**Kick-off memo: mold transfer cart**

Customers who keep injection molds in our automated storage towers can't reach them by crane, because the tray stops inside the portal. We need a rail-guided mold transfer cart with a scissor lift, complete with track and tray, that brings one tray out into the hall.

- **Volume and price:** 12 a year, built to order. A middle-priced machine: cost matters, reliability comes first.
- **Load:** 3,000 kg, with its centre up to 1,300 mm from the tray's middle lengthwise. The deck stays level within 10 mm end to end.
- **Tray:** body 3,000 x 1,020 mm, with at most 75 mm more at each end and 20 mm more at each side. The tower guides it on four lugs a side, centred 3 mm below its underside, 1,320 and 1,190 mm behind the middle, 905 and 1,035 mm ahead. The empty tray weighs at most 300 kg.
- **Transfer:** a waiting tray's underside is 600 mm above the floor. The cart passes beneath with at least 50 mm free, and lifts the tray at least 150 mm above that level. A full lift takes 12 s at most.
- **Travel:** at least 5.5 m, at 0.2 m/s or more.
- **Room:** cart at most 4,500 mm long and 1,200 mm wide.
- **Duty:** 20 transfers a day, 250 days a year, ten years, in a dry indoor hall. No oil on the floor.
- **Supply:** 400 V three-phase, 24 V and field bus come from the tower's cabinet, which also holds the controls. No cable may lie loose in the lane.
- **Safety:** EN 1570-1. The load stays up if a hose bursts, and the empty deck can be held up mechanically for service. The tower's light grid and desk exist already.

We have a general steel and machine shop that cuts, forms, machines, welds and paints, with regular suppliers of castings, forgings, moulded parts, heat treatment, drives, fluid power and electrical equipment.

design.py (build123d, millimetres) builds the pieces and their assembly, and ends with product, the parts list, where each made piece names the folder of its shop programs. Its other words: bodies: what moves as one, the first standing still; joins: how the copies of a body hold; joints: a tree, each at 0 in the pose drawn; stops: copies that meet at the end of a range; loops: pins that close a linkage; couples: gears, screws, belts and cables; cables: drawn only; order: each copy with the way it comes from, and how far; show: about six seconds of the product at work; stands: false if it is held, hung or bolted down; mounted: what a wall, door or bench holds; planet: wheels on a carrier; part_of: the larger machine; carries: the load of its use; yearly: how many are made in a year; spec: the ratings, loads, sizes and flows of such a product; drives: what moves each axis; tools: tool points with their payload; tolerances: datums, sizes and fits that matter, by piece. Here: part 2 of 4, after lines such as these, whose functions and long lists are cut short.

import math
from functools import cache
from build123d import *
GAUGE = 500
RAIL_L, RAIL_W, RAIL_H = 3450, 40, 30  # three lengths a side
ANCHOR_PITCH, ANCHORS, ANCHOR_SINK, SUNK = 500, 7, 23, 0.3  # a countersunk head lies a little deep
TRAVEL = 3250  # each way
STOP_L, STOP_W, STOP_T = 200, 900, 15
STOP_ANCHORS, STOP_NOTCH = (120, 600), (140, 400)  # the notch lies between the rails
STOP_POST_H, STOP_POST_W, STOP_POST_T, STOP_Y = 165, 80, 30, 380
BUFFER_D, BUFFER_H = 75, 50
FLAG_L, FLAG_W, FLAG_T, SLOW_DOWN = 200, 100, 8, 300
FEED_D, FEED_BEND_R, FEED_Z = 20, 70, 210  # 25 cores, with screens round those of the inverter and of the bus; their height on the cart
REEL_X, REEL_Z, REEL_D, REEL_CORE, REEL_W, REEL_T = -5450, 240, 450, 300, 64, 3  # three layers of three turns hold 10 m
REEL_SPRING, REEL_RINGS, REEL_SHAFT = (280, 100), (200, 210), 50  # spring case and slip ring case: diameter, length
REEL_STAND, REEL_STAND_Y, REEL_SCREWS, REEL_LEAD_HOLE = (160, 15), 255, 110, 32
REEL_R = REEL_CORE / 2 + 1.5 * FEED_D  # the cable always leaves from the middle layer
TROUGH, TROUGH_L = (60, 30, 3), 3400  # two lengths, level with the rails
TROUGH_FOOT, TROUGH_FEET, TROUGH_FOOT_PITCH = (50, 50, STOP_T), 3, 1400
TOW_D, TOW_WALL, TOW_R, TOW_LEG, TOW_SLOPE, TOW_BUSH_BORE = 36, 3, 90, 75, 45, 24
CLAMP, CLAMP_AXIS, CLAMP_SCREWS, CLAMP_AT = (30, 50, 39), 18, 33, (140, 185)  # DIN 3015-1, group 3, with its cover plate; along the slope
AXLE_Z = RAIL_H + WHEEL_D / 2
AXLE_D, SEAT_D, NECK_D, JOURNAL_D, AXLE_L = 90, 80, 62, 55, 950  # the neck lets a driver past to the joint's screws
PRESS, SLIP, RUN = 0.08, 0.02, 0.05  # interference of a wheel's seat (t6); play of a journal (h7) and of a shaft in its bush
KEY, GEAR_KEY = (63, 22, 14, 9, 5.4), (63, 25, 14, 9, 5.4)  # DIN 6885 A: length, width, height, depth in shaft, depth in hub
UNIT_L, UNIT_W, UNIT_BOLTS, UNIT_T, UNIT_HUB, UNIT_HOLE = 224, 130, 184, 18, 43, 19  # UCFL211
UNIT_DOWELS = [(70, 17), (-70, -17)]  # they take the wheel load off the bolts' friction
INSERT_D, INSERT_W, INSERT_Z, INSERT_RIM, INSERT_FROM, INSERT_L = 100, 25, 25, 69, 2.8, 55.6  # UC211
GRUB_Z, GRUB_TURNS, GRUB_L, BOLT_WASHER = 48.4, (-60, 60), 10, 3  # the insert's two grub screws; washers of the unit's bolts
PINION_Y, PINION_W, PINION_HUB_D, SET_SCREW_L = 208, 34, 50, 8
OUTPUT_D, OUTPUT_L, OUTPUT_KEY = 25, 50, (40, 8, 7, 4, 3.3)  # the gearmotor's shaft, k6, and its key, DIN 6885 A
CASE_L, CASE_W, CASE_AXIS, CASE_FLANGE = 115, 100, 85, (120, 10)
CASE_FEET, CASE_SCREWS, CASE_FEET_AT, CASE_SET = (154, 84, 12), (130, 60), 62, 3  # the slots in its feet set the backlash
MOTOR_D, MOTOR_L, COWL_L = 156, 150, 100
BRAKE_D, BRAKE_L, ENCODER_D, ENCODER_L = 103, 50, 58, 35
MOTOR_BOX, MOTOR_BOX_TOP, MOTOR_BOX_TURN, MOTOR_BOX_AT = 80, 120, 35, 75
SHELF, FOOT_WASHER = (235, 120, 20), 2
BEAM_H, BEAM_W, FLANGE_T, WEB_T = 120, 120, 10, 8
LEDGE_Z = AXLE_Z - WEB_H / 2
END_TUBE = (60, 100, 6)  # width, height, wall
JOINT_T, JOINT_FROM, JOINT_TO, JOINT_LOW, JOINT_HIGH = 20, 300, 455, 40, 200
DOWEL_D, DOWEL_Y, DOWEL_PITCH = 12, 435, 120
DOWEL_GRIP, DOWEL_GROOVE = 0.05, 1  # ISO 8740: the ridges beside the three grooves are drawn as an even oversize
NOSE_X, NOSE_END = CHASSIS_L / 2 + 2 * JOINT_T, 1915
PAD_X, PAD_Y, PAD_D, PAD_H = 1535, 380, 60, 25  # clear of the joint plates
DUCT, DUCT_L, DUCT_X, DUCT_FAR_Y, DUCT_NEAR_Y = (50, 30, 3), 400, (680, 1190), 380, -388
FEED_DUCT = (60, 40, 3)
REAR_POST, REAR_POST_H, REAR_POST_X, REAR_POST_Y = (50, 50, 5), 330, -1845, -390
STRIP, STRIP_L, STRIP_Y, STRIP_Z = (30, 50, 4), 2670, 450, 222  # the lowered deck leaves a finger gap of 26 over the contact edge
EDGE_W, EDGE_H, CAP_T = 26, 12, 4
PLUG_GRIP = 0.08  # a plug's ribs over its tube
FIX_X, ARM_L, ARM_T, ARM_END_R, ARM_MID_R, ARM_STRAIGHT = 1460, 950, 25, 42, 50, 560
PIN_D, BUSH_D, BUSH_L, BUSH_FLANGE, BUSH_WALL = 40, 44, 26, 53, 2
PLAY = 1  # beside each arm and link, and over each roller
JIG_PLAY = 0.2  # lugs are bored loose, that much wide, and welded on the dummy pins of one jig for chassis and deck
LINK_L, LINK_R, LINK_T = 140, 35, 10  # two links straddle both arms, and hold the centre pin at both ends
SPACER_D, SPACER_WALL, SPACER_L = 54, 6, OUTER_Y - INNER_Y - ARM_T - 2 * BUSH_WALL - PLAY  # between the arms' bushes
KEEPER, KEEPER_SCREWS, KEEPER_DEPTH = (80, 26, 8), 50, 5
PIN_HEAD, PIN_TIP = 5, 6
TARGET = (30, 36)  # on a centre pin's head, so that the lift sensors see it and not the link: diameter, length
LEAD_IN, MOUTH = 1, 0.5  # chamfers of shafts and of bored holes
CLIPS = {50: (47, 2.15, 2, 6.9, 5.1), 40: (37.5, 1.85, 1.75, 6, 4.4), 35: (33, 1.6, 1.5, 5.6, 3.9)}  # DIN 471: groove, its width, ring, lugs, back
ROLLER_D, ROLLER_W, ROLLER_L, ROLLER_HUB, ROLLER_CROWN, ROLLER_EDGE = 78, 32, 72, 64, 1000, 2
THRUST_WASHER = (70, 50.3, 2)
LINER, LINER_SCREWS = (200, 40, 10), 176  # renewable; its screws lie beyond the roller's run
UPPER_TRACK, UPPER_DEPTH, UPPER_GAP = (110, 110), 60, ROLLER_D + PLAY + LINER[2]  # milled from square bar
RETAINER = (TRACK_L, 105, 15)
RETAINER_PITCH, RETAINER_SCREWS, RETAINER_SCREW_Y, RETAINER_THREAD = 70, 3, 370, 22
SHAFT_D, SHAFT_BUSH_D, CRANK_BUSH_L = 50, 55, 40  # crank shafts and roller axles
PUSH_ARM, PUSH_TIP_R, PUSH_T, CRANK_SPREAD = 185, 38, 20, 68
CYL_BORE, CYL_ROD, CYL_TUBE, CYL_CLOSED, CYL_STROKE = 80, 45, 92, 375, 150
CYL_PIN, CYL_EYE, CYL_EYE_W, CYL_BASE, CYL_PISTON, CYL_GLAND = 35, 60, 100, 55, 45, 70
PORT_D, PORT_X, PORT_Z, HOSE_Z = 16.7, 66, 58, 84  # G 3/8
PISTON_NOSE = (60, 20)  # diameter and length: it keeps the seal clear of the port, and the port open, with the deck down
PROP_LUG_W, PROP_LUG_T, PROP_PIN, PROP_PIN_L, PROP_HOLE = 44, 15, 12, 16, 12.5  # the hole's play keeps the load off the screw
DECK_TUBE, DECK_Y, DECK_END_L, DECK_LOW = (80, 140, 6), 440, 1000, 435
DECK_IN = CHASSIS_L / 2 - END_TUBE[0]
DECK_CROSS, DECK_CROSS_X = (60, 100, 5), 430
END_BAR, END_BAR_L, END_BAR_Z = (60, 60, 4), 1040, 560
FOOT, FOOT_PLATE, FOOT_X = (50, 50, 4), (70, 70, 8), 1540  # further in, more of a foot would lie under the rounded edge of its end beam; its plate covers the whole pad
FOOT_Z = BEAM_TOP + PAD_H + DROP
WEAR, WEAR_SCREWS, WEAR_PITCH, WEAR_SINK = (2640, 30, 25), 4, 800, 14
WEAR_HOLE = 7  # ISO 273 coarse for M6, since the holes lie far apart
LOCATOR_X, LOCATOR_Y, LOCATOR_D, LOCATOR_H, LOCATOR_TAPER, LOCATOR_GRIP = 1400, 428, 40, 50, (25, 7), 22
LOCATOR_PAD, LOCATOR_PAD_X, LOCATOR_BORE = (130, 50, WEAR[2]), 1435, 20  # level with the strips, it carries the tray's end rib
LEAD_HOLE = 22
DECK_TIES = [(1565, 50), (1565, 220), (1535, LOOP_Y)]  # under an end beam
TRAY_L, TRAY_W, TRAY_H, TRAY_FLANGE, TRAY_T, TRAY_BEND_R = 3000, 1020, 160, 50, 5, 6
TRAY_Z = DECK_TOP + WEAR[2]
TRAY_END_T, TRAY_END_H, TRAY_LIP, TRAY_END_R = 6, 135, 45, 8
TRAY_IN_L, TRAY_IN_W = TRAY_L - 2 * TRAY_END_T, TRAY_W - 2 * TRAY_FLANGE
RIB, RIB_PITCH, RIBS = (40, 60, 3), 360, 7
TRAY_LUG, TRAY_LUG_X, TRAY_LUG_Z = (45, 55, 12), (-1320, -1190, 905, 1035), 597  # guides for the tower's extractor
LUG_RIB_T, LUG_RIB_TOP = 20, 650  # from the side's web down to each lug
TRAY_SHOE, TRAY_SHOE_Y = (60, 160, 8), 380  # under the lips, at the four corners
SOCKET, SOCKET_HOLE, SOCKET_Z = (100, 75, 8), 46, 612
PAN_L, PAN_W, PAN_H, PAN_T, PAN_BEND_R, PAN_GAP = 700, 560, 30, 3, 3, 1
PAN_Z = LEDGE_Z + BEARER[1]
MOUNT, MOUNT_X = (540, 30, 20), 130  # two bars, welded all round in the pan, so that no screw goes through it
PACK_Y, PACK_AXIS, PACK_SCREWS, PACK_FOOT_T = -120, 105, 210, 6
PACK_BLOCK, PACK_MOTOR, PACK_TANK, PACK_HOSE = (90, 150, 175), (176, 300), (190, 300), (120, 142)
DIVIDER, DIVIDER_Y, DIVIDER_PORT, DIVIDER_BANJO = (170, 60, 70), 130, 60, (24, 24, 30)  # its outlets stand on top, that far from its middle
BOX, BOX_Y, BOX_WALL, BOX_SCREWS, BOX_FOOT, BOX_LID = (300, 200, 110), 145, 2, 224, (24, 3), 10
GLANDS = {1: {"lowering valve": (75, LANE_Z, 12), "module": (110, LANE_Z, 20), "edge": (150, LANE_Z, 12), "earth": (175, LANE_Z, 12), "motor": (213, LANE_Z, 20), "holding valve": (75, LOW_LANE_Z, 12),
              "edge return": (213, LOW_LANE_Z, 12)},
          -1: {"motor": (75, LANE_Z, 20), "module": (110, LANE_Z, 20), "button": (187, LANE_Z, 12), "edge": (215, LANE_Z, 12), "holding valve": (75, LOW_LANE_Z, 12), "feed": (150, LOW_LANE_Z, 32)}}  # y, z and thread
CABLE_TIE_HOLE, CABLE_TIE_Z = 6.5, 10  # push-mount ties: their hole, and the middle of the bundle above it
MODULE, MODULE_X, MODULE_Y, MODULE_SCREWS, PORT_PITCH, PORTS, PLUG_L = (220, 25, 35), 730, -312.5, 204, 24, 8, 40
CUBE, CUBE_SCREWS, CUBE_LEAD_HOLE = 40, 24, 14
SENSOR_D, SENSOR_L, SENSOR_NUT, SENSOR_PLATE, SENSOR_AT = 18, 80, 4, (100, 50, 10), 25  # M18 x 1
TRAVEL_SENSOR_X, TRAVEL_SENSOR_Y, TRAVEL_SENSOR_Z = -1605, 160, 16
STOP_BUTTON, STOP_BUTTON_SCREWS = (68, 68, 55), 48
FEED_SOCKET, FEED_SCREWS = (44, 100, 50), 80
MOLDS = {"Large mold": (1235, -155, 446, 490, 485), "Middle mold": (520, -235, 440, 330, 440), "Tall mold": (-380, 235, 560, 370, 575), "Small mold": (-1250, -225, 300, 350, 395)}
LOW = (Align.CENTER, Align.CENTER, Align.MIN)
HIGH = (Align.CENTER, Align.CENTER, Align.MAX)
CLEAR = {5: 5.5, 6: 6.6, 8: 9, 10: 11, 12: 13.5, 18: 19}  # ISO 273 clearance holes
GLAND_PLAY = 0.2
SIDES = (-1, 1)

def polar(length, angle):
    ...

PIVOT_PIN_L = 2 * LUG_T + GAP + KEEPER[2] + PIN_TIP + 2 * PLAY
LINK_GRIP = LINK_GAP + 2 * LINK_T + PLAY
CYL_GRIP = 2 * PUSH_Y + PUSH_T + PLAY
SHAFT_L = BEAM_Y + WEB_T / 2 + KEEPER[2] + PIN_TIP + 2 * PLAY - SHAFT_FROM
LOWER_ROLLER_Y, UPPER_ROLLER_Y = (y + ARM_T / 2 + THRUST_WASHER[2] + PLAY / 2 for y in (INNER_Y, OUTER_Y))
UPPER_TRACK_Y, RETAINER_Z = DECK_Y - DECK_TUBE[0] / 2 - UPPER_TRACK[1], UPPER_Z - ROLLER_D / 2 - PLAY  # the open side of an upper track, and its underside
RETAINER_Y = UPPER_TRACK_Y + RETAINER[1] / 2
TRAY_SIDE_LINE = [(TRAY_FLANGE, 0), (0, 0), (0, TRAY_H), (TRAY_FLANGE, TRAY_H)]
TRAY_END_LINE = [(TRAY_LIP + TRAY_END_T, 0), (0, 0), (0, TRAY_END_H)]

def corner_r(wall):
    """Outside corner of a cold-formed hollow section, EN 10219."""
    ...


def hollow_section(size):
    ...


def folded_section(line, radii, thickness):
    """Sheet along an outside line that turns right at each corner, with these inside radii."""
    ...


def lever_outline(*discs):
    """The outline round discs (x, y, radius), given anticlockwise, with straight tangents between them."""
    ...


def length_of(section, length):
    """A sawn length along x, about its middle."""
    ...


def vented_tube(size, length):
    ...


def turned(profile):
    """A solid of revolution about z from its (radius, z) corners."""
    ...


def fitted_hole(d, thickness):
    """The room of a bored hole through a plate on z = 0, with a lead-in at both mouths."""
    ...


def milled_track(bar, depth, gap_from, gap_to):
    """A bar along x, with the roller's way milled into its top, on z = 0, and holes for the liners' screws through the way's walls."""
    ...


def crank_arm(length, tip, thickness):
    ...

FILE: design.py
@cache
def make_cylinder_arm():
    with BuildPart() as arm:
        add(crank_arm(PUSH_ARM, PUSH_TIP_R, PUSH_T))
        with Locations((PUSH_ARM, 0)):
            add(fitted_hole(CYL_PIN + JIG_PLAY, PUSH_T), mode=Mode.SUBTRACT)
    return arm.part


@cache
def make_lifting_link():
    with BuildPart() as link:
        with BuildSketch():
            SlotCenterToCenter(LINK_L, 2 * LINK_R)
        extrude(amount=LINK_T)
        with GridLocations(LINK_L, 0, 2, 1):
            add(fitted_hole(PIN_D + JIG_PLAY, LINK_T), mode=Mode.SUBTRACT)
    return link.part


@cache
def make_arm_spacer():
    with BuildPart() as spacer:
        Cylinder(SPACER_D / 2, SPACER_L)
        Hole(SPACER_D / 2 - SPACER_WALL)
    return spacer.part


def clip_groove(d, z):
    groove, wide = CLIPS[d][:2]
    return [((d - RUN) / 2, z), (groove / 2, z), (groove / 2, z + wide), ((d - RUN) / 2, z + wide)]


def pin_sizes(d, grip):
    """Radius of shank and head, and the shank's length."""
    return (d - RUN) / 2, d / 2 + PIN_HEAD, round(grip + CLIPS[d][1] + PIN_TIP)


def headed_pin(d, grip):
    """The head bears on z = 0; the circlip's groove begins at the grip."""
    r, head, end = pin_sizes(d, grip)
    return turned([(0, -PIN_HEAD), (head - LEAD_IN, -PIN_HEAD), (head, LEAD_IN - PIN_HEAD), (head, 0), (r, 0), *clip_groove(d, grip), (r, end - LEAD_IN), (r - LEAD_IN, end), (0, end)])


@cache
def make_centre_pin():
    with BuildPart() as pin:
        add(headed_pin(PIN_D, LINK_GRIP))
        with Locations((0, 0, -PIN_HEAD)):
            Cylinder(TARGET[0] / 2, TARGET[1], align=HIGH)
        chamfer(pin.edges().sort_by(Axis.Z)[0], LEAD_IN)
    return pin.part


@cache
def make_link_pin():
    return headed_pin(PIN_D, LINK_GRIP)


@cache
def make_cylinder_pin():
    return headed_pin(CYL_PIN, CYL_GRIP)


KEEPER_SLOT, KEEPER_SLOT_DEPTH = KEEPER[2] + PLAY, KEEPER_DEPTH + 0.2


def kept_pin(d, length):
    """A plain pin along z, with the keeper's slot on +x near z = 0."""
    with BuildPart() as pin:
        Cylinder((d - RUN) / 2, length, align=LOW)
        chamfer(pin.edges().filter_by(GeomType.CIRCLE), LEAD_IN)
        with Locations((d / 2 - KEEPER_SLOT_DEPTH, 0, PIN_TIP)):
            Box(d, d, KEEPER_SLOT, align=(Align.MIN, Align.CENTER, Align.MIN), mode=Mode.SUBTRACT)
    return pin.part


@cache
def make_pivot_pin():
    return kept_pin(PIN_D, PIVOT_PIN_L)


@cache
def make_crank_shaft():
    return kept_pin(SHAFT_D, SHAFT_L)


@cache
def make_keeper_plate():
    with BuildPart() as keeper:
        with BuildSketch():
            RectangleRounded(*KEEPER[:2], 3)
        extrude(amount=KEEPER[2])
        with GridLocations(KEEPER_SCREWS, 0, 2, 1):
            Hole(CLEAR[8] / 2)
    return keeper.part


def roller_clip(roller_y):
    return roller_y + ROLLER_L + 0.2


def roller_axle_length(roller_y):
    return 2 * round(roller_clip(roller_y) + PIN_TIP)


def roller_axle(roller_y):
    r, end = (SHAFT_D - RUN) / 2, roller_axle_length(roller_y) / 2
    half = [*clip_groove(SHAFT_D, roller_clip(roller_y)), (r, end - LEAD_IN), (r - LEAD_IN, end), (0, end)]
    return turned([(x, -z) for x, z in half[::-1]] + half)


@cache
def make_lower_roller_axle():
    return roller_axle(LOWER_ROLLER_Y)


@cache
def make_upper_roller_axle():
    return roller_axle(UPPER_ROLLER_Y)


def tread_r(z):
    """The roller's radius that far from the middle of its crown."""
    return ROLLER_D / 2 - ROLLER_CROWN + math.sqrt(ROLLER_CROWN**2 - z**2)


def roller_profile():
    """From one edge of the crown round to the other."""
    bore, hub, step, edge = SHAFT_D / 2, ROLLER_HUB / 2, ROLLER_L - ROLLER_W, ROLLER_EDGE
    rim = tread_r(ROLLER_W / 2 - edge)
    return [(rim, ROLLER_L - edge), (rim - edge, ROLLER_L), (bore + MOUTH, ROLLER_L), (bore, ROLLER_L - MOUTH), (bore, MOUTH), (bore + MOUTH, 0),
            (hub - 1, 0), (hub, 1), (hub, step - edge), (hub + edge, step), (rim - edge, step), (rim, step + edge)]


@cache
def make_roller():
    profile = roller_profile()
    with BuildPart() as roller:
        with BuildSketch(Plane.XZ):
            with BuildLine():
                Polyline(*profile)
                ThreePointArc(profile[-1], (ROLLER_D / 2, ROLLER_L - ROLLER_W / 2), profile[0])
            make_face()
        revolve(axis=Axis.Z)
    return roller.part


# ---- Deck and tray


@cache
def make_deck_side_beam():
    _, height, wall = DECK_TUBE
    with BuildPart() as beam:
        add(length_of(hollow_section(DECK_TUBE), 2 * DECK_IN))
        with Locations((0, 0, height / 2)), GridLocations(WEAR_PITCH, 0, WEAR_SCREWS, 1):
            Cylinder(6 / 2, wall, align=HIGH, mode=Mode.SUBTRACT)  # M6, bearing strip
    return beam.part


@cache
def make_deck_end_beam():
    """The outer wall is at -y."""
    width, height, wall = DECK_TUBE
    with BuildPart() as beam:
        add(length_of(hollow_section(DECK_TUBE), DECK_END_L))
        with Locations(*[(y, DECK_IN + width / 2 - x, -height / 2) for x, y in DECK_TIES]):
            Cylinder(CABLE_TIE_HOLE / 2, wall, align=LOW, mode=Mode.SUBTRACT)
    return beam.part


DECK_CROSS_L = 2 * DECK_Y - DECK_TUBE[0]


@cache
def make_deck_cross_tube():
    return vented_tube(DECK_CROSS, DECK_CROSS_L)


@cache
def make_deck_end_bar():
    return length_of(hollow_section(END_BAR), END_BAR_L)


FOOT_L = DECK_LOW - FOOT_Z - FOOT_PLATE[2]


@cache
def make_deck_foot():
    return vented_tube(FOOT, FOOT_L)


@cache
def make_foot_plate():
    with BuildPart() as plate:
        Box(*FOOT_PLATE)
    return plate.part


@cache
def make_upper_track():
    """Its way is open at -y, where the retainer is screwed on."""
    wide = UPPER_TRACK[0]
    with BuildPart() as track:
        add(milled_track(UPPER_TRACK, UPPER_DEPTH, -wide, UPPER_GAP - wide / 2))
        with Locations(Plane((0, -wide / 2, UPPER_TRACK_Y - RETAINER_SCREW_Y), x_dir=(1, 0, 0), z_dir=(0, -1, 0))), GridLocations(RETAINER_PITCH, 0, RETAINER_SCREWS, 1):
            Hole(10 / 2, RETAINER_THREAD)  # M10
    return track.part


@cache
def make_roller_retainer():
    with BuildPart() as retainer:
        with BuildSketch():
            RectangleRounded(*RETAINER[:2], 8)
        extrude(amount=RETAINER[2])
        with Locations((0, RETAINER_SCREW_Y - RETAINER_Y)), GridLocations(RETAINER_PITCH, 0, RETAINER_SCREWS, 1):
            Hole(CLEAR[10] / 2)
    return retainer.part


@cache
def make_bearing_strip():
    with BuildPart() as strip:
        Box(*WEAR)
        with Locations((0, 0, WEAR[2] / 2)), GridLocations(WEAR_PITCH, 0, WEAR_SCREWS, 1):
            CounterSinkHole(WEAR_HOLE / 2, WEAR_SINK / 2, counter_sink_angle=90)
    return strip.part


@cache
def make_locator_pad():
    with BuildPart() as pad:
        with Locations((LOCATOR_PAD_X - LOCATOR_X, 0)):
            Box(*LOCATOR_PAD)
        Hole(12 / 2)  # M12
    return pad.part


@cache
def make_tray_locator():
    with BuildPart() as locator:
        Cylinder(LOCATOR_D / 2, LOCATOR_H, align=LOW)
        chamfer(locator.edges().sort_by(Axis.Z)[-1], *LOCATOR_TAPER, reference=locator.faces().filter_by(GeomType.CYLINDER)[0])
        with Locations((0, 0, LOCATOR_H)):
            CounterBoreHole(CLEAR[12] / 2, LOCATOR_BORE / 2, LOCATOR_H - LOCATOR_GRIP)
    return locator.part


@cache
def make_tray_side():
    return length_of(folded_section(TRAY_SIDE_LINE, 2 * [TRAY_BEND_R], TRAY_T), TRAY_IN_L)


@cache
def make_tray_end():
    return length_of(folded_section(TRAY_END_LINE, [TRAY_END_R], TRAY_END_T), TRAY_W)


@cache
def make_tray_floor():
    with BuildPart() as floor:
        Box(TRAY_IN_L, TRAY_IN_W, TRAY_T, align=LOW)
    return floor.part


@cache
def make_tray_rib():
    return vented_tube(RIB, TRAY_IN_W)


@cache
def make_tray_lug():
    with BuildPart() as lug:
        with BuildSketch():
            RectangleRounded(*TRAY_LUG[:2], 5)
        extrude(amount=TRAY_LUG[2])
    return lug.part


@cache
def make_tray_lug_rib():
    """It stands in the tray's side, from the web at x = 0 out to a lug, and clears the bend."""
    reach, high, relief = TRAY_FLANGE - TRAY_T, LUG_RIB_TOP - TRAY_Z - TRAY_T, TRAY_BEND_R + 2
    with BuildPart() as rib:
        with BuildSketch():
            Polygon((relief, 0), (reach, 0), (reach, TRAY_LUG_Z + TRAY_LUG[1] / 2 - TRAY_Z - TRAY_T), (0, high), (0, relief), align=None)
        extrude(amount=LUG_RIB_T / 2, both=True)
    return rib.part


@cache
def make_tray_shoe():
    with BuildPart() as shoe:
        Box(*TRAY_SHOE, align=LOW)
    return shoe.part


SOCKET_AT = (TRAY_IN_L / 2 - RIB[0] - SOCKET[0] / 2, TRAY_IN_W / 2 - SOCKET[1] / 2)


@cache
def make_tray_socket():
    with BuildPart() as socket:
        with Locations((SOCKET_AT[0] - LOCATOR_X, SOCKET_AT[1] - LOCATOR_Y)):
            Box(*SOCKET, align=LOW)
        Hole(SOCKET_HOLE / 2)
    return socket.part


# ---- Bought parts


def socket_head(d, length, head, high, button=False):
    with BuildPart() as screw:
        Cylinder(head / 2, high, align=LOW)
        fillet(screw.edges().sort_by(Axis.Z)[-1], high * (0.8 if button else 0.1))
        Cylinder(d / 2, length, align=HIGH)
        with BuildSketch(Plane.XY.offset(high)):
            RegularPolygon(d * (0.3 if button else 0.4), 6, major_radius=False)
        extrude(amount=-high / 2, mode=Mode.SUBTRACT)
    return screw.part


def hexagon(flats, high):
    with BuildPart() as nut:
        with BuildSketch():
            RegularPolygon(flats / 2, 6, major_radius=False)
        extrude(amount=high)
    return nut.part


def hex_bolt(d, length, flats, high):
    with BuildPart() as bolt:
        add(hexagon(flats, high))
        Cylinder(d / 2, length, align=HIGH)
    return bolt.part


def countersunk(d, length):
    head = 1.12 * d  # ISO 10642, radius
    with BuildPart() as screw:
        add(turned([(0, -length), (d / 2, -length), (d / 2, d / 2 - head), (head, 0), (0, 0)]))
        with BuildSketch():
            RegularPolygon(0.3 * d, 6, major_radius=False)
        extrude(amount=-0.4 * d, mode=Mode.SUBTRACT)
    return screw.part


def ring(outside, bore, high):
    with BuildPart() as part:
        Cylinder(outside / 2, high, align=LOW)
        Hole(bore / 2)
    return part.part


def nut(d, flats, high):
    with BuildPart() as part:
        add(hexagon(flats, high))
        Hole(d / 2)
    return part.part


@cache
def make_rail_anchor():
    return countersunk(10, RAIL_H - SUNK)  # its 60 mm in the concrete are left off


@cache
def make_stop_anchor():
    return countersunk(10, STOP_T - SUNK)  # its 60 mm in the concrete are left off


@cache
def make_strip_screw():
    return countersunk(6, 35)


@cache
def make_screw_m12_with_thread_lock():
    return socket_head(12, 35, 18, 12)


@cache
def make_screw_m8_with_thread_lock():
    return socket_head(8, 16, 13, 8)


@cache
def make_screw_m10_with_thread_lock():
    return socket_head(10, 30, 16, 10)


@cache
def make_clamp_screw():
    return socket_head(6, 50, 10, 6)


@cache
def make_lower_liner_screw_with_thread_lock():
    return socket_head(6, 25, 10, 6)


@cache
def make_upper_liner_screw_with_thread_lock():
    return socket_head(6, 30, 10, 6)


@cache
def make_earth_screw():
    return socket_head(6, 10, 10, 6)


@cache
def make_module_screw():
    return socket_head(5, 45, 8.5, 5)


@cache
def make_button_screw_with_thread_lock():
    return socket_head(8, 16, 14, 4.4, button=True)


@cache
def make_screw_m5():
    return socket_head(5, 16, 9.5, 2.75, button=True)


@cache
def make_bearing_bolt_with_thread_lock():
    return hex_bolt(16, 40, 24, 10)


@cache
def make_washer_m16():
    return ring(30, 17, BOLT_WASHER)


@cache
def make_washer_m10():
    return ring(20, 10.5, FOOT_WASHER)


@cache
def make_thrust_washer():
    return ring(*THRUST_WASHER)


@cache
def make_dowel_pin():
    with BuildPart() as dowel:
        Cylinder((DOWEL_D + DOWEL_GRIP) / 2, 2 * JOINT_T, align=LOW)
        chamfer(dowel.edges().filter_by(GeomType.CIRCLE), LEAD_IN)
        with PolarLocations(DOWEL_D / 2, 3):
            Box(DOWEL_GROOVE, DOWEL_GROOVE, 2 * JOINT_T, rotation=(0, 0, 45), align=LOW, mode=Mode.SUBTRACT)
    return dowel.part


@cache
def make_washer_m8():
    return ring(16, 8.4, 1.6)


@cache
def make_prop_screw_with_thread_lock():
    with BuildPart() as screw:
        add(socket_head(PROP_PIN - RUN, PROP_PIN_L, 18, 8))
        Cylinder(10 / 2, PROP_PIN_L + 16, align=HIGH)
    return screw.part


@cache
def make_sensor_nut():
    return nut(SENSOR_D, 24, SENSOR_NUT)


def circlip(d):
    groove, _, thick, lug, back = CLIPS[d]
    with BuildPart() as clip:
        with BuildSketch():
            with Locations((0, 0.2 * back)):
                Circle(groove / 2 + 0.8 * back)
            Rectangle(0.4 * d, groove / 2 + lug - 1, align=(Align.CENTER, Align.MAX))
            Circle(groove / 2, mode=Mode.SUBTRACT)
            Rectangle(0.14 * d, d, align=(Align.CENTER, Align.MAX), mode=Mode.SUBTRACT)
        extrude(amount=thick)
    return clip.part


@cache
def make_circlip_50():
    return circlip(SHAFT_D)


@cache
def make_circlip_40():
    return circlip(PIN_D)


@cache
def make_circlip_35():
    return circlip(CYL_PIN)


@cache
def make_pivot_bush():
    with BuildPart() as bush:
        Cylinder(BUSH_D / 2, BUSH_L - BUSH_WALL, align=HIGH)
        chamfer(bush.edges().sort_by(Axis.Z)[0], 0.6)
        Cylinder(BUSH_FLANGE / 2, BUSH_WALL, align=LOW)
        Hole(PIN_D / 2)
    return bush.part


def shaft_bush(length):
    with BuildPart() as bush:
        add(ring(SHAFT_BUSH_D, SHAFT_D, length))
        chamfer(bush.edges().filter_by(GeomType.CIRCLE), 0.6)
    return bush.part


@cache
def make_crank_bush():
    return shaft_bush(CRANK_BUSH_L)


@cache
def make_roller_axle_bush():
    return shaft_bush(ARM_T)


def round_ended_key(size):
    with BuildPart() as key:
        with BuildSketch():
            SlotOverall(*size[:2])
        extrude(amount=size[2])
    return key.part


@cache
def make_parallel_key():
    return round_ended_key(KEY)


@cache
def make_gear_key():
    return round_ended_key(GEAR_KEY)


@cache
def make_pinion_key():
    return round_ended_key(OUTPUT_KEY)


@cache
def make_bearing_housing():
    ear = (UNIT_L - UNIT_BOLTS) / 2
    with BuildPart() as housing:
        extrude(lever_outline((-UNIT_BOLTS / 2, 0, ear), (0, 0, UNIT_W / 2), (UNIT_BOLTS / 2, 0, ear), (0, 0, UNIT_W / 2)), amount=UNIT_T, dir=(0, 0, 1))
        with Locations((0, 0, UNIT_T)):
            Cone(UNIT_W / 2 - 2, UNIT_W / 2 - 4, UNIT_HUB - UNIT_T, align=LOW)
        with Locations(Pos(0, 0, (UNIT_T + UNIT_HUB) / 2) * Rot(-90, 0, 0)):
            Cylinder(3.5, UNIT_W / 2 + 8, align=LOW)  # grease nipple
        with Locations((0, 0, INSERT_Z)):
            Cylinder(INSERT_D / 2, INSERT_W, mode=Mode.SUBTRACT)
        Hole(INSERT_D / 2 - 3)
        with GridLocations(UNIT_BOLTS, 0, 2, 1):
            Hole(UNIT_HOLE / 2)
        with Locations(*UNIT_DOWELS):
            add(fitted_hole(DOWEL_D, UNIT_T), mode=Mode.SUBTRACT)  # drilled and reamed in place
    return housing.part


@cache
def make_bearing_outer_ring():
    with BuildPart() as outer:
        with Locations((0, 0, INSERT_Z)):
            Cylinder(INSERT_D / 2, INSERT_W)
        Hole(INSERT_RIM / 2 + 0.05)
    return outer.part


@cache
def make_bearing_inner_ring():
    with BuildPart() as inner:
        with Locations((0, 0, INSERT_FROM)):
            Cylinder(INSERT_RIM / 2, INSERT_L, align=LOW)
        Hole(JOURNAL_D / 2)
        with Locations(*[Plane((0, 0, GRUB_Z), z_dir=polar(1, turn)) for turn in GRUB_TURNS]):
            Cylinder(10 / 2, INSERT_RIM, align=LOW, mode=Mode.SUBTRACT)  # M10, grub screws
    return inner.part


# The gearmotor's pieces have their axis along z, x toward the nose and y up; z runs toward the near side from the shaft's shoulder.

OUTPUT_NECK, OUTPUT_WHEEL = (30, 60), (90, 30, 20)  # diameter and length; the last wheel's diameter, place and width


@cache
def make_gear_case():
    with BuildPart() as case:
        with BuildSketch(Plane.XY.offset(10)):
            Circle(CASE_W / 2)
            Rectangle(CASE_W, CASE_AXIS, align=(Align.CENTER, Align.MAX))
        extrude(amount=CASE_L - 10)
        with Locations((0, 0, 2)):
            Cylinder(CASE_W / 3, 10, align=LOW)  # bearing boss with the shaft seal
        with Locations((0, 0, CASE_L)):
            Cylinder(CASE_FLANGE[0] / 2, CASE_FLANGE[1], align=HIGH)  # the motor's flange
        with Locations(Plane((0, -CASE_AXIS, CASE_FEET_AT), x_dir=(1, 0, 0), z_dir=(0, 1, 0))):
            Box(*CASE_FEET, align=LOW)
            Cylinder(7, CASE_AXIS + CASE_W / 2 + 8, align=LOW)  # breather
        with BuildSketch(Plane((0, -CASE_AXIS, CASE_FEET_AT), x_dir=(1, 0, 0), z_dir=(0, 1, 0))), GridLocations(*CASE_SCREWS, 2, 2):
            SlotCenterToCenter(2 * CASE_SET, CLEAR[10])
        extrude(amount=CASE_FEET[2], mode=Mode.SUBTRACT)
        Cylinder(OUTPUT_NECK[0] / 2 + RUN, OUTPUT_NECK[1] + 1, align=LOW, mode=Mode.SUBTRACT)
        with Locations((0, 0, OUTPUT_WHEEL[1])):
            Cylinder(OUTPUT_WHEEL[0] / 2 + RUN, OUTPUT_WHEEL[2] + 2 * RUN, mode=Mode.SUBTRACT)
    return case.part


@cache
def make_gear_output_shaft():
    length, width, _, depth, _ = OUTPUT_KEY
    with BuildPart() as shaft:
        Cylinder(OUTPUT_D / 2, OUTPUT_L, align=HIGH)
        chamfer(shaft.edges().sort_by(Axis.Z)[0], LEAD_IN)
        Cylinder(OUTPUT_NECK[0] / 2, OUTPUT_NECK[1], align=LOW)
        with Locations((0, 0, OUTPUT_WHEEL[1])):
            Cylinder(OUTPUT_WHEEL[0] / 2, OUTPUT_WHEEL[2])
        with BuildSketch(Plane.YZ.offset(OUTPUT_D / 2 - depth)), Locations((0, -OUTPUT_L / 2)):
            SlotOverall(length, width, rotation=90)
        extrude(amount=depth, mode=Mode.SUBTRACT)
    return shaft.part


def grub_screw(d, length):
    with BuildPart() as screw:
        Cylinder(d / 2, length, align=HIGH)
        with BuildSketch():
            RegularPolygon(d / 4, 6, major_radius=False)
        extrude(amount=-3, mode=Mode.SUBTRACT)
    return screw.part


@cache
def make_set_screw():
    return grub_screw(8, SET_SCREW_L)


@cache
def make_bearing_grub_screw():
    return grub_screw(10, GRUB_L)


def finned_frame(d, length):
    """An IEC motor's frame along z, with the end shield at its far end."""
    with BuildPart() as frame:
        with BuildSketch():
            Circle(0.44 * d)
            with PolarLocations(0.45 * d, 24):
                Rectangle(0.09 * d, 0.025 * d)
        extrude(amount=length)
        with Locations((0, 0, length)):
            Cylinder(0.46 * d, 0.1 * length, align=HIGH)
    return frame.part


@cache
def make_travel_motor():
    with BuildPart() as motor:
        add(finned_frame(MOTOR_D - 6, MOTOR_L))
        with Locations(Pos(0, 0, MOTOR_BOX_AT) * Rot(0, 0, MOTOR_BOX_TURN)):
            Box(MOTOR_BOX_TOP, MOTOR_BOX, MOTOR_BOX, align=(Align.MIN, Align.CENTER, Align.CENTER))  # terminal box
    return motor.part


@cache
def make_travel_brake():
    with BuildPart() as brake:
        Cylinder(BRAKE_D / 2, BRAKE_L, align=LOW)
        with Locations((0, 0, BRAKE_L / 4)):
            add(ring(BRAKE_D + 2, BRAKE_D - 16, 5), mode=Mode.SUBTRACT)  # gap at the friction disc
    return brake.part


@cache
def make_travel_encoder():
    with BuildPart() as encoder:
        Cylinder(ENCODER_D / 2, ENCODER_L, align=LOW)
        chamfer(encoder.edges().sort_by(Axis.Z)[-1], 2)
    return encoder.part


ENCODER_LEAD = 20  # above the motor's axis


@cache
def make_motor_cowl():
    with BuildPart() as cowl:
        Cylinder(MOTOR_D / 2 - 4, COWL_L, align=LOW)
        fillet(cowl.edges().sort_by(Axis.Z)[-1], 8)
        Cylinder(MOTOR_D / 2 - 10, COWL_L - 4, align=LOW, mode=Mode.SUBTRACT)
        with PolarLocations(0.27 * MOTOR_D, 10):
            Box(0.22 * MOTOR_D, 8, 3 * COWL_L, mode=Mode.SUBTRACT)  # air inlets
        with Locations(Plane((0, ENCODER_LEAD, BRAKE_L + ENCODER_L / 2), z_dir=(-1, 0, 0))):
            Cylinder(CUBE_LEAD_HOLE / 2, MOTOR_D, align=LOW, mode=Mode.SUBTRACT)
    return cowl.part


def cylinder_eye(x):
    with BuildPart() as eye:
        with Locations(Location((x, 0, 0), (90, 0, 0))):
            Cylinder(CYL_EYE / 2, CYL_EYE_W)
    return eye.part


@cache
def make_cylinder_barrel():
    room = CYL_PISTON + CYL_STROKE
    with BuildPart() as barrel:
        with Locations(Plane.YZ.offset(CYL_EYE / 2 - 8)):
            Cylinder(CYL_TUBE / 2, CYL_BASE + room + CYL_GLAND - CYL_EYE / 2 + 8, align=LOW)
        with Locations((PORT_X, 0, 0), (CYL_BASE + room - 10, 0, 0)):
            Cylinder(PORT_D / 2 + 5, PORT_Z, align=LOW)  # oil port; breather on the rod side
        add(cylinder_eye(0))
        with Locations((PORT_X, 0, PORT_Z)):
            Cylinder(PORT_D / 2, PORT_Z - CYL_BORE / 2 + 4, align=HIGH, mode=Mode.SUBTRACT)
        with Locations(Plane.YZ.offset(CYL_BASE)):
            Cylinder(CYL_BORE / 2, room, align=LOW, mode=Mode.SUBTRACT)
            Cylinder(CYL_ROD / 2 + RUN, CYL_CLOSED, align=LOW, mode=Mode.SUBTRACT)
        with Locations(Rot(90, 0, 0)):
            Hole(CYL_PIN / 2 + RUN)
    return barrel.part


@cache
def make_cylinder_rod():
    with BuildPart() as rod:
        with Locations(Plane.YZ.offset(CYL_BASE + PISTON_NOSE[1])):
            Cylinder(CYL_BORE / 2 - RUN, CYL_PISTON - PISTON_NOSE[1], align=LOW)
            Cylinder(PISTON_NOSE[0] / 2, PISTON_NOSE[1], align=HIGH)
        with Locations(Plane.YZ.offset(CYL_BASE)):
            Cylinder(CYL_ROD / 2, CYL_CLOSED - CYL_BASE, align=LOW)
        add(cylinder_eye(CYL_CLOSED))
        with Locations(Location((CYL_CLOSED, 0, 0), (90, 0, 0))):
            Hole(CYL_PIN / 2 + RUN)
    return rod.part


HOSE_END, VALVE_BLOCK = 45, (40, 40, 45)  # a crimped end, from the axis of its banjo; the block on a cylinder's port

@cache
def make_holding_valve():
    with BuildPart() as valve:
        Cylinder(PORT_D / 2, 12, align=HIGH)
        Box(*VALVE_BLOCK, align=LOW)
        with Locations(Plane((0, 0, HOSE_Z - PORT_Z), z_dir=(-1, 0, 0))):
            Cylinder(10, HOSE_END, align=LOW)
        with Locations(Location((0, 0, VALVE_BLOCK[2]), (0, 0, 180))):
            add(make_lowering_valve())  # the same coil and plug
    return valve.part


# The reel's pieces have their axis along z, from the face of the stand.


@cache
def make_reel_housing():
    with BuildPart() as housing:
        Cylinder(REEL_RINGS[0] / 2, REEL_RINGS[1], align=LOW)
        fillet(housing.edges().sort_by(Axis.Z)[-1], 8)
        Cylinder(REEL_SHAFT / 2, REEL_STAND_Y + REEL_SPRING[1], align=LOW)
        with Locations((0, 0, REEL_STAND_Y)):
            Cylinder(REEL_SHAFT, REEL_W / 2)  # the drum's bearing
        Cylinder(REEL_LEAD_HOLE / 2, 30, align=LOW, mode=Mode.SUBTRACT)
        with GridLocations(REEL_SCREWS, REEL_SCREWS, 2, 2):
            Cylinder(12 / 2, 24, align=LOW, mode=Mode.SUBTRACT)  # M12
    return housing.part


@cache
def make_reel_drum():
    with BuildPart() as drum:
        with Locations((0, 0, REEL_STAND_Y + REEL_W / 2 + REEL_T)):
            Cylinder(REEL_SPRING[0] / 2, REEL_SPRING[1], align=LOW)
        fillet(drum.edges().sort_by(Axis.Z)[-1], 8)
        with Locations((0, 0, REEL_STAND_Y)):
            Cylinder(REEL_R - FEED_D / 2, REEL_W)  # the core with its first layer of cable
            with Locations(*[(0, 0, s * (REEL_W + REEL_T) / 2) for s in SIDES]):
                Cylinder(REEL_D / 2, REEL_T)
            Cylinder(REEL_SHAFT + RUN, REEL_W / 2 + 2 * RUN, mode=Mode.SUBTRACT)
            Cylinder(REEL_SHAFT / 2 + RUN, 2 * REEL_SPRING[1] + 2, mode=Mode.SUBTRACT)
    return drum.part


@cache
def make_feed_clamp():
    with BuildPart() as clamp:
        Box(*CLAMP, align=LOW)
        with GridLocations(0, CLAMP_SCREWS, 1, 2):
            Hole(CLEAR[6] / 2)
        with Locations(Plane((0, 0, CLAMP_AXIS), z_dir=(1, 0, 0))):
            Cylinder(FEED_D / 2, CLAMP[0], mode=Mode.SUBTRACT)
    return clamp.part


# The power unit's pieces stand on the mounting bars, about the middle of the pump block.


@cache
def make_pump_block():
    with BuildPart() as block:
        with BuildSketch():
            RectangleRounded(2 * MOUNT_X + 30, PACK_SCREWS + 30, 10)
        extrude(amount=PACK_FOOT_T)
        with GridLocations(2 * MOUNT_X, PACK_SCREWS, 2, 2):
            Hole(CLEAR[8] / 2)
        Box(*PACK_BLOCK, align=LOW)
    return block.part


@cache
def make_flow_divider():
    """Three gear sections on one shaft. The outer two each have an outlet, a relief valve and an anti-cavitation valve; the middle one is a motor, which the pump turns for lowering."""
    length, _, high = DIVIDER
    shaft_z = PACK_HOSE[1] - (DIVIDER_BANJO[2] + high) / 2
    with BuildPart() as divider:
        with Locations((0, DIVIDER_Y, shaft_z)):
            Box(*DIVIDER)
            fillet(divider.edges().filter_by(Axis.X), 6)
            with Locations(*[Plane((e * length / 2, 0, 0), x_dir=(0, 0, 1), z_dir=(e, 0, 0)) for e in SIDES]):
                add(hexagon(24, 25))  # valve cartridges
        with Locations((0, PACK_BLOCK[1] / 2, shaft_z)):
            Box(length / 2, DIVIDER_Y - PACK_BLOCK[1] / 2, high - 20, align=(Align.CENTER, Align.MIN, Align.CENTER))  # flange on the pump block, with the ways of inlet and motor
        with Locations(*[Plane((e * DIVIDER_PORT, *PACK_HOSE), x_dir=(0, 1, 0), z_dir=(e, 0, 0)) for e in SIDES]):
            Cylinder(10, HOSE_END, align=LOW)
        with Locations((0, *PACK_HOSE)), GridLocations(2 * DIVIDER_PORT, 0, 2, 1):
            Box(*DIVIDER_BANJO)
    return divider.part


@cache
def make_pump_motor():
    d, length = PACK_MOTOR
    with BuildPart() as motor:
        with Locations(Plane((-PACK_BLOCK[0] / 2, 0, PACK_AXIS), z_dir=(-1, 0, 0))):
            add(finned_frame(d, 0.75 * length))
            with Locations((0, 0, 0.75 * length)):
                Cylinder(d / 2, 0.25 * length, align=LOW)  # fan cowl
        with Locations((-length / 2 - 20, 0, PACK_AXIS)):
            Box(MOTOR_BOX, MOTOR_BOX, MOTOR_BOX_TOP + 8, align=LOW)  # terminal box
    return motor.part


@cache
def make_oil_tank():
    d, length = PACK_TANK
    with BuildPart() as tank:
        with Locations(Plane((PACK_BLOCK[0] / 2, 0, PACK_AXIS), z_dir=(1, 0, 0))):
            Cylinder(d / 2, length, align=LOW)
        fillet(tank.edges().sort_by(Axis.X)[-1], 20)
        with Locations((length - 10, 0, PACK_AXIS)):
            Cylinder(20, d / 2 + 20, align=LOW)  # filler with breather
    return tank.part


VALVE_H = 55


@cache
def make_lowering_valve():
    with BuildPart() as valve:
        Cylinder(19, VALVE_H, align=LOW)
        with Locations((25, 0, VALVE_H - 15)):
            Box(30, 28, 28)  # plug, EN 175301-803
    return valve.part


BAY_Z = PAN_Z + PAN_T + MOUNT[2]
LID_SCREWS, EARTH_STUD = (BOX[0] - 16, BOX[1] - 16), (80, 50, 20)


@cache
def make_terminal_box():
    with BuildPart() as box:
        with BuildSketch():
            RectangleRounded(*BOX[:2], 5)
        extrude(amount=BOX[2])
        with BuildSketch():
            with GridLocations(2 * MOUNT_X, 0, 2, 1):
                RectangleRounded(BOX_FOOT[0], BOX_SCREWS + BOX_FOOT[0], 5)  # feet outside the seal
        extrude(amount=BOX_FOOT[1])
        with Locations((0, 0, BOX_WALL)):
            Box(BOX[0] - 2 * BOX_WALL, BOX[1] - 2 * BOX_WALL, BOX[2], align=LOW, mode=Mode.SUBTRACT)
        with GridLocations(*LID_SCREWS, 2, 2):
            Box(12, 12, BOX[2], align=LOW)
            with Locations((0, 0, BOX[2])):
                Cylinder(5 / 2, 12, align=HIGH, mode=Mode.SUBTRACT)  # M5, lid
        with GridLocations(2 * MOUNT_X, BOX_SCREWS, 2, 2):
            Hole(CLEAR[8] / 2)
        with Locations(EARTH_STUD[:2]):
            Cylinder(6 / 2, EARTH_STUD[2], align=LOW)  # M6, earth
        for end, row in GLANDS.items():
            for y, z, d in row.values():
                with Locations(Plane((end * BOX[0] / 2, y - BOX_Y, z - BAY_Z), z_dir=(end, 0, 0))):
                    Cylinder((d + GLAND_PLAY) / 2, BOX_WALL, align=HIGH, mode=Mode.SUBTRACT)
    return box.part


TERMINALS = (50, 170, 98)  # two-tier, on a raised rail


@cache
def make_terminal_strip():
    wide, length, high = TERMINALS
    with BuildPart() as strip:
        Box(35, length, high / 2, align=LOW)  # rail, EN 60715
        with Locations((0, 0, high)):
            Box(wide, length, high / 2, align=HIGH)
            with GridLocations(0, length / 17, 1, 16):
                Box(wide, 1, 8, mode=Mode.SUBTRACT)
    return strip.part


@cache
def make_box_lid():
    with BuildPart() as lid:
        with BuildSketch():
            RectangleRounded(*BOX[:2], 5)
        extrude(amount=BOX_LID)
        Box(BOX[0] - 30, BOX[1] - 30, BOX_LID - BOX_WALL, align=LOW, mode=Mode.SUBTRACT)
        with GridLocations(*LID_SCREWS, 2, 2):
            Hole(CLEAR[5] / 2)
        with Locations((-EARTH_STUD[0], EARTH_STUD[1], BOX_LID)):
            Cylinder(6 / 2, EARTH_STUD[2], align=HIGH)  # M6, earth
    return lid.part


def cable_gland(d, bore):
    with BuildPart() as gland:
        add(hexagon(d + 4, 6))
        Cylinder(d / 2 + 1, d + 7, align=LOW)
        fillet(gland.edges().sort_by(Axis.Z)[-1], 2)
        Cylinder(d / 2, 8, align=HIGH)
        Hole(bore / 2)
    return gland.part


@cache
def make_large_gland():
    return cable_gland(20, 13.5)


@cache
def make_small_gland():
    return cable_gland(12, 7)


@cache
def make_feed_gland():
    return cable_gland(32, 21)


@cache
def make_feed_gland_nut():
    return nut(32, 36, 4)


@cache
def make_large_gland_nut():
    return nut(20, 24, 3)


@cache
def make_small_gland_nut():
    return nut(12, 15, 2.8)


def cable_tie(wall, bundle=13.5, high=CABLE_TIE_Z):
    """Its foot stands on z = 0, its split barb catches behind the wall, and the bundle runs along x."""
    stem, barb, under = CABLE_TIE_HOLE / 2 - 0.1, CABLE_TIE_HOLE / 2 + 0.4, -wall - 0.1  # the strap is drawn at its widest
    with BuildPart() as tie:
        add(turned([(0, under - 4), (stem - 0.6, under - 4), (barb, under - 0.5), (barb, under), (stem, under), (stem, 0), (6, 0), (6, 2), (0, 2)]))
        Box(3.6, 2 * CABLE_TIE_HOLE, 2 * wall, align=HIGH, mode=Mode.SUBTRACT)
        Box(5, 6, high, align=LOW)
        with Locations(Plane((0, 0, high), z_dir=(1, 0, 0))):
            Cylinder(bundle / 2 + 1.2, 5)
            Cylinder(bundle / 2, 5, mode=Mode.SUBTRACT)
    return tie.part


@cache
def make_feed_cable_tie():
    return cable_tie(END_TUBE[2], FEED_D + 1, FEED_Z - LEDGE_Z - END_TUBE[1])


@cache
def make_tube_cable_tie():
    return cable_tie(END_TUBE[2])


@cache
def make_flange_cable_tie():
    return cable_tie(FLANGE_T)


EARTH_LUG_L, EARTH_LUG_D, EARTH_LUG_T = 26.5, 6.7, 1


@cache
def make_earth_lug():
    with BuildPart() as lug:
        with BuildSketch():
            Circle(12 / 2)
            Rectangle(EARTH_LUG_L / 2 + 1, 5, align=(Align.MIN, Align.CENTER))
            Circle(6.4 / 2, mode=Mode.SUBTRACT)
        extrude(amount=EARTH_LUG_T)
        with Locations(Plane((EARTH_LUG_L, 0, EARTH_LUG_D / 2 + 0.1), z_dir=(1, 0, 0))):
            Cylinder(EARTH_LUG_D / 2, EARTH_LUG_L / 2, align=HIGH)
    return lug.part


@cache
def make_input_module():
    with BuildPart() as module:
        Box(*MODULE, align=LOW)
        chamfer(module.edges().group_by(Axis.Z)[-1], 2)
        with GridLocations(MODULE_SCREWS, 0, 2, 1):
            Hole(CLEAR[5] / 2)
        with Locations(Plane.XZ.offset(MODULE[1] / 2)), Locations((0, MODULE[2] / 2)), GridLocations(PORT_PITCH, 0, PORTS, 1):
            Cylinder(12 / 2, 12, align=HIGH, mode=Mode.SUBTRACT)  # sockets M12: the outer two B-coded, for the bus, the others A-coded
    return module.part


def round_plug():
    with BuildPart() as plug:
        Cylinder(12 / 2, 9, align=HIGH)
        Cylinder(15 / 2, PLUG_L / 3, align=LOW)
        Cone(7, 5, PLUG_L, align=LOW)
    return plug.part


@cache
def make_sensor_plug():
    return round_plug()


@cache
def make_bus_plug():
    return round_plug()


@cache
def make_socket_cap():
    with BuildPart() as cap:
        Cylinder(12 / 2, 6, align=HIGH)
        add(hexagon(14, 5))
    return cap.part


@cache
def make_lift_sensor():
    with BuildPart() as sensor:
        Box(CUBE, CUBE, CUBE, align=LOW)
        chamfer(sensor.edges().group_by(Axis.Z)[-1], 2)
        with GridLocations(CUBE_SCREWS, 0, 2, 1):
            Cylinder(5 / 2, 14, align=LOW, mode=Mode.SUBTRACT)  # M5
    return sensor.part


@cache
def make_proximity_sensor():
    """The sensing face is on z = 0."""
    with BuildPart() as sensor:
        Cylinder(SENSOR_D / 2, SENSOR_L, align=LOW)
        chamfer(sensor.edges().filter_by(GeomType.CIRCLE), 1)
    return sensor.part


@cache
def make_stop_button_box():
    with BuildPart() as box:
        Box(*STOP_BUTTON, align=LOW)
        fillet(box.edges().filter_by(Axis.Z), 6)
        with GridLocations(STOP_BUTTON_SCREWS, 0, 2, 1):
            Cylinder(5 / 2, 12, align=LOW, mode=Mode.SUBTRACT)  # M5
    return box.part


@cache
def make_stop_button_head():
    return turned([(0, 0), (14, 0), (14, 20), (20, 22), (20, 30), (14, 36), (0, 37)])


@cache
def make_feed_socket():
    wide, length, high = FEED_SOCKET
    with BuildPart() as socket:
        Box(length, wide, 8, align=LOW)
        Box(FEED_SCREWS - 16, wide, high, align=LOW)
        with Locations((0, 0, high)):
            Box(FEED_SCREWS - 26, wide - 10, 12, align=HIGH, mode=Mode.SUBTRACT)  # keyed insert
        with GridLocations(FEED_SCREWS, 0, 2, 1):
            Hole(CLEAR[5] / 2)
    return socket.part


@cache
def make_contact_edge():
    with BuildPart() as edge:
        Box(STRIP_L, EDGE_W, EDGE_H, align=LOW)
        fillet(edge.edges().filter_by(Axis.X).group_by(Axis.Z)[-1], EDGE_H / 2)
    return edge.part


@cache
def make_through_contact_edge():
    """The same profile, with a lead at each end of its contact strips and no resistor."""
    return make_contact_edge()


def tube_plug(size, through=False):
    """Its cap lies on the tube's end at z = 0; one that cables go through is only a frame."""
    wide, high, wall = size
    with BuildPart() as plug:
        with BuildSketch():
            RectangleRounded(wide, high, corner_r(wall))
        extrude(amount=CAP_T)
        with BuildSketch():
            RectangleRounded(wide - 2 * wall + PLUG_GRIP, high - 2 * wall + PLUG_GRIP, corner_r(wall) - wall + PLUG_GRIP / 2)
        extrude(amount=-10)
        with BuildSketch():
            RectangleRounded(wide - 2 * wall - 4, high - 2 * wall - 4, corner_r(wall) - wall)
        extrude(amount=10, both=through, dir=(0, 0, -1), mode=Mode.SUBTRACT)
    return plug.part


@cache
def make_strip_plug():
    return tube_plug(STRIP)


@cache
def make_rear_post_plug():
    return tube_plug(REAR_POST)


@cache
def make_deck_corner_cap():
    return tube_plug(DECK_TUBE)


@cache
def make_end_bar_plug():
    return tube_plug(END_BAR)


@cache
def make_duct_bush():
    return tube_plug(DUCT, through=True)


@cache
def make_feed_duct_bush():
    return tube_plug(FEED_DUCT, through=True)


@cache
def make_tow_tube_bush():
    bore, seat = TOW_BUSH_BORE / 2, TOW_D / 2 - TOW_WALL + PLUG_GRIP / 2
    return turned([(bore, -10), (seat - 1, -10), (seat, -8), (seat, 0), (TOW_D / 2, 0), (TOW_D / 2, CAP_T), (bore + 3, CAP_T), (bore, 0)])


@cache
def make_grommet():
    """A push-in sleeve whose flange lies on the wall at z = 0."""
    hole, bore = LEAD_HOLE / 2, CUBE_LEAD_HOLE / 2
    return turned([(bore, -8), (hole - 1, -8), (hole, -6), (hole, 0), (hole + 3, 0), (hole + 3, 2), (bore + 1, 2), (bore, 1)])


def stud_buffer(d, high, thread, stud):
    with BuildPart() as buffer:
        Cylinder(d / 2, high, align=LOW)
        fillet(buffer.edges().sort_by(Axis.Z)[-1], 3)
        Cylinder(thread / 2, stud, align=HIGH)
    return buffer.part


@cache
def make_rest_pad():
    return stud_buffer(PAD_D, PAD_H, 10, FLANGE_T)


@cache
def make_end_buffer():
    return stud_buffer(BUFFER_D, BUFFER_H, 12, 20)


def injection_mold(name, eyes=(), blocks=()):
    """The tray's load: plates stacked along y, a locating ring on the near plate, lifting eyes and fittings on top."""
    _, _, length, width, high = MOLDS[name]
    with BuildPart() as mold:
        Box(length, width, high, align=LOW)
        for share, gap in ((0.08, 10), (0.48, 20), (0.92, 10)):
            with BuildSketch(Plane.XZ.offset(width * (0.5 - share))):
                with Locations((0, high / 2)):
                    Rectangle(length, high)
                    Rectangle(length - 40, high - 40, mode=Mode.SUBTRACT)
            extrude(amount=gap / 2, both=True, mode=Mode.SUBTRACT)
        with Locations(Plane.XZ.offset(width / 2)), Locations((0, high / 2)):
            Cylinder(0.18 * length, 10, align=LOW)
            Cylinder(0.13 * length, 50, mode=Mode.SUBTRACT)
            Cylinder(0.04 * length, 30, align=HIGH)  # sprue bush
            with PolarLocations(0.3 * length, 4):
                Cylinder(12, 30, mode=Mode.SUBTRACT)
        for x, y in eyes:
            with Locations((x, y, high)):
                Cylinder(20, 14, align=LOW)
            with Locations(Plane((x, y, high + 45), z_dir=(1, -1, 0))):
                Torus(28, 8)
        for x, y, *size in blocks:
            with Locations((x, y, high)):
                Box(*size, align=LOW)
    return mold.part


@cache
def make_large_mold():
    return injection_mold("Large mold", blocks=[(-120, -90, 110, 300, 65), (-120, -100, 80, 220, 100)])


@cache
def make_middle_mold():
    return injection_mold("Middle mold", eyes=[(100, -130)], blocks=[(150, 100, 120, 110, 170), (150, 10, 70, 110, 145)])


@cache
def make_tall_mold():
    return injection_mold("Tall mold", eyes=[(-20, -130), (250, -130)])


@cache
def make_small_mold():
    return injection_mold("Small mold", eyes=[(110, -20)], blocks=[(60, -130, 80, 70, 200)])


# ---- Where each copy stands

X, Y, Z = Vector(1, 0, 0), Vector(0, 1, 0), Vector(0, 0, 1)
PLACES, BODIES, JOINS, JOINTS, LOOPS, ORDER = {}, {"track": []}, [], [], [], []


def place(piece, body, *spots):
    """Adds copies of a piece to a body, and gives their names."""
    known = PLACES.setdefault(piece, [])
    names = [f"{piece}-{len(known) + k + 1}" for k in range(len(spots))]
    known += spots
    BODIES.setdefault(body, []).extend(names)
    return names


def at(x, y, z, z_way=Z, x_way=X):
    return Location(Plane((x, y, z), x_dir=x_way, z_dir=z_way))


def on_edge(x, y, z, thickness, angle=0):
    """A plate that stands along the cart with its middle at y, turned from x toward z."""
    return Pos(x, y + thickness / 2, z) * Rot(90, 0, 0) * Rot(0, 0, angle)


def across(x, z):
    return at(x, 0, z, Z, Y)


def axis_of(spot):
    return (spot * Pos(0, 0, 1)).position - spot.position


def join(how, these, *those):
    JOINS.extend([a, b, how] for a in these for group in those for b in group)


def put(names, way=None, travel=0):
    return {"put": list(names)} if way is None else {"put": list(names), "from": list(way), "travel": travel}


def led(names, *moves):
    return {"put": list(names), "path": [list(move) for move in moves]}


def group(name, *steps):
    ORDER.append({"group": name, "steps": list(steps)})
    return ["@" + name]


def hinge(name, on, moves, spot, **more):
    JOINTS.append({"name": name, "type": "hinge", "on": on, "moves": moves, "at": list(spot.position), "axis": [0, 1, 0], **more})


def loop(first, second, spot, **more):
    LOOPS.append({"between": [first, second], "at": list(spot.position), "axis": [0, 1, 0], **more})


def plugged(piece, body, hosts, spots, how="press"):
    """Presses a plug, grommet or tie into each host; all face the same way."""
    plugs = place(piece, body, *spots)
    JOINS.extend([host, plug, how] for host, plug in zip(hosts, plugs))  # the ribs of plugs and the lips of grommets are drawn smooth
    return put(plugs, axis_of(spots[0]), 25)


END_NAME, SIDE_NAME, LIFTS = {1: "front", -1: "rear"}, {-1: "near", 1: "far"}, {1: "lift", -1: "rear lift"}
UNIT = {1: Pos(FIX_X, 0, 0) * Rot(0, 0, 180), -1: Pos(-FIX_X, 0, 0)}  # each scissor's own frame: x is u

# Track
TRACK_END = 1.5 * RAIL_L
rails = {s: place("Rail", "track", *[Pos(k * RAIL_L, s * GAUGE / 2, RAIL_H / 2) for k in (-1, 0, 1)]) for s in SIDES}
anchors = place("Rail anchor", "track", *[Pos(k * RAIL_L + (n - ANCHORS // 2) * ANCHOR_PITCH, s * GAUGE / 2, RAIL_H - SUNK) for s in SIDES for k in (-1, 0, 1) for n in range(ANCHORS)])
track_steps = [put([rails[s][1] for s in SIDES]), put([rails[s][k] for s in SIDES for k in (0, 2)], Z, 100)]
buffers, buffer_steps, stop_bases = {}, [], []
for e in SIDES:
    base_x, post_x = e * (TRACK_END + STOP_L / 2), e * (NOSE_END + TRAVEL + BUFFER_H)
    base = place("Stop base", "track", at(base_x, 0, 0, Z, -e * X))
    posts = place("Stop post", "track", *[at(post_x + e * STOP_POST_T / 2, s * STOP_Y, STOP_T + STOP_POST_H / 2, -e * X, Z) for s in SIDES])
    buffers[e] = place("End buffer", "track", *[at(post_x, s * STOP_Y, AXLE_Z, -e * X, Z) for s in SIDES])
    anchors += place("Stop anchor", "track", *[Pos(base_x + i * STOP_ANCHORS[0] / 2, s * STOP_ANCHORS[1] / 2, STOP_T - SUNK) for i in SIDES for s in SIDES])
    flags = place("Track flag", "track", *[Pos(TRAVEL_SENSOR_X + e * (TRAVEL - SLOW_DOWN * (s < 0)), s * (GAUGE - RAIL_W - FLAG_W) / 2, FLAG_T / 2) for s in SIDES])
    for s, flag in zip(SIDES, flags):
        join("weld", [rails[s][1 + e]], [rails[s][1]], base)
        join("weld", [flag], [rails[s][1 if e > 0 else 0]])
    join("weld", base, posts)
    track_steps += [put(base, Z, 100), put(posts, Z, 100), put(flags, Z, 100)]
    buffer_steps += [put(buffers[e], -e * X, 60)]
    stop_bases += base

# Cable trough, from the rear stop base to where the tow tube's run ends
TROUGH_FROM, before = -TRACK_END - STOP_NOTCH[0], stop_bases[:1]
for k in range(2):
    middle = TROUGH_FROM + (k + 0.5) * TROUGH_L
    trough = place("Cable trough", "track", Pos(middle, 0, 0))
    spots = [Pos(middle + (n - TROUGH_FEET // 2) * TROUGH_FOOT_PITCH, (-1) ** (k + n) * (TROUGH[0] + TROUGH_FOOT[1]) / 2, 0) for n in range(TROUGH_FEET)]
    trough_feet = place("Trough foot", "track", *spots)
    anchors += place("Stop anchor", "track", *[spot * Pos(0, 0, STOP_T - SUNK) for spot in spots])
    join("weld", trough, before, trough_feet)
    track_steps += [put(trough, Z, 100), put(trough_feet, Z, 100)]
    before = trough

# Cable reel
REEL = at(REEL_X, REEL_STAND_Y, REEL_Z, -Y)
reel_back = REEL * at(0, 0, -REEL_STAND[1], -Z)
feed = reel_back * Rot(0, 0, 90)
stand = place("Reel stand", "track", REEL * Pos(0, 0, -REEL_STAND[1]))
reel = place("Reel housing", "track", REEL) + place("Reel drum", "reel", REEL)
join("weld", stop_bases[:1], stand)
track_steps += [put(stand, Z, 100)]
reel_steps = [put(reel, -Y, 30), put(place("Screw M12 with thread lock", "track", *[reel_back * Pos(i * REEL_SCREWS / 2, k * REEL_SCREWS / 2) for i in SIDES for k in SIDES]), Y, 50)]
reel_steps += [put(place("Feed socket", "track", feed), Y, 40), put(place("Screw M5", "track", *[feed * Pos(i * FEED_SCREWS / 2, 0, 8) for i in SIDES]), Y, 60)]
hinge("reel", "track", "reel", REEL * Pos(0, 0, REEL_STAND_Y))


def lined(body, level, tracks, wall, inside, outside):
    """A liner on one wall (1 or -1) of each track's way, whose faces lie that far from the track's middle, and its two screws."""
    spots = [track * at(0, wall * inside, -LINER[1] / 2, -wall * Y) for track in tracks]
    screws = [spot * at(i * LINER_SCREWS / 2, 0, inside - outside, -Z) for spot in spots for i in SIDES]
    return [put(place("Track liner", body, *spots), axis_of(tracks[0]), 50), put(place(f"{level} liner screw with thread lock", body, *screws), axis_of(screws[0]), 40)]


# Side beams
webs, tops, bottoms, beams, bracket_pads, plug_steps, liner_steps = {}, {}, {}, {}, {}, [], []
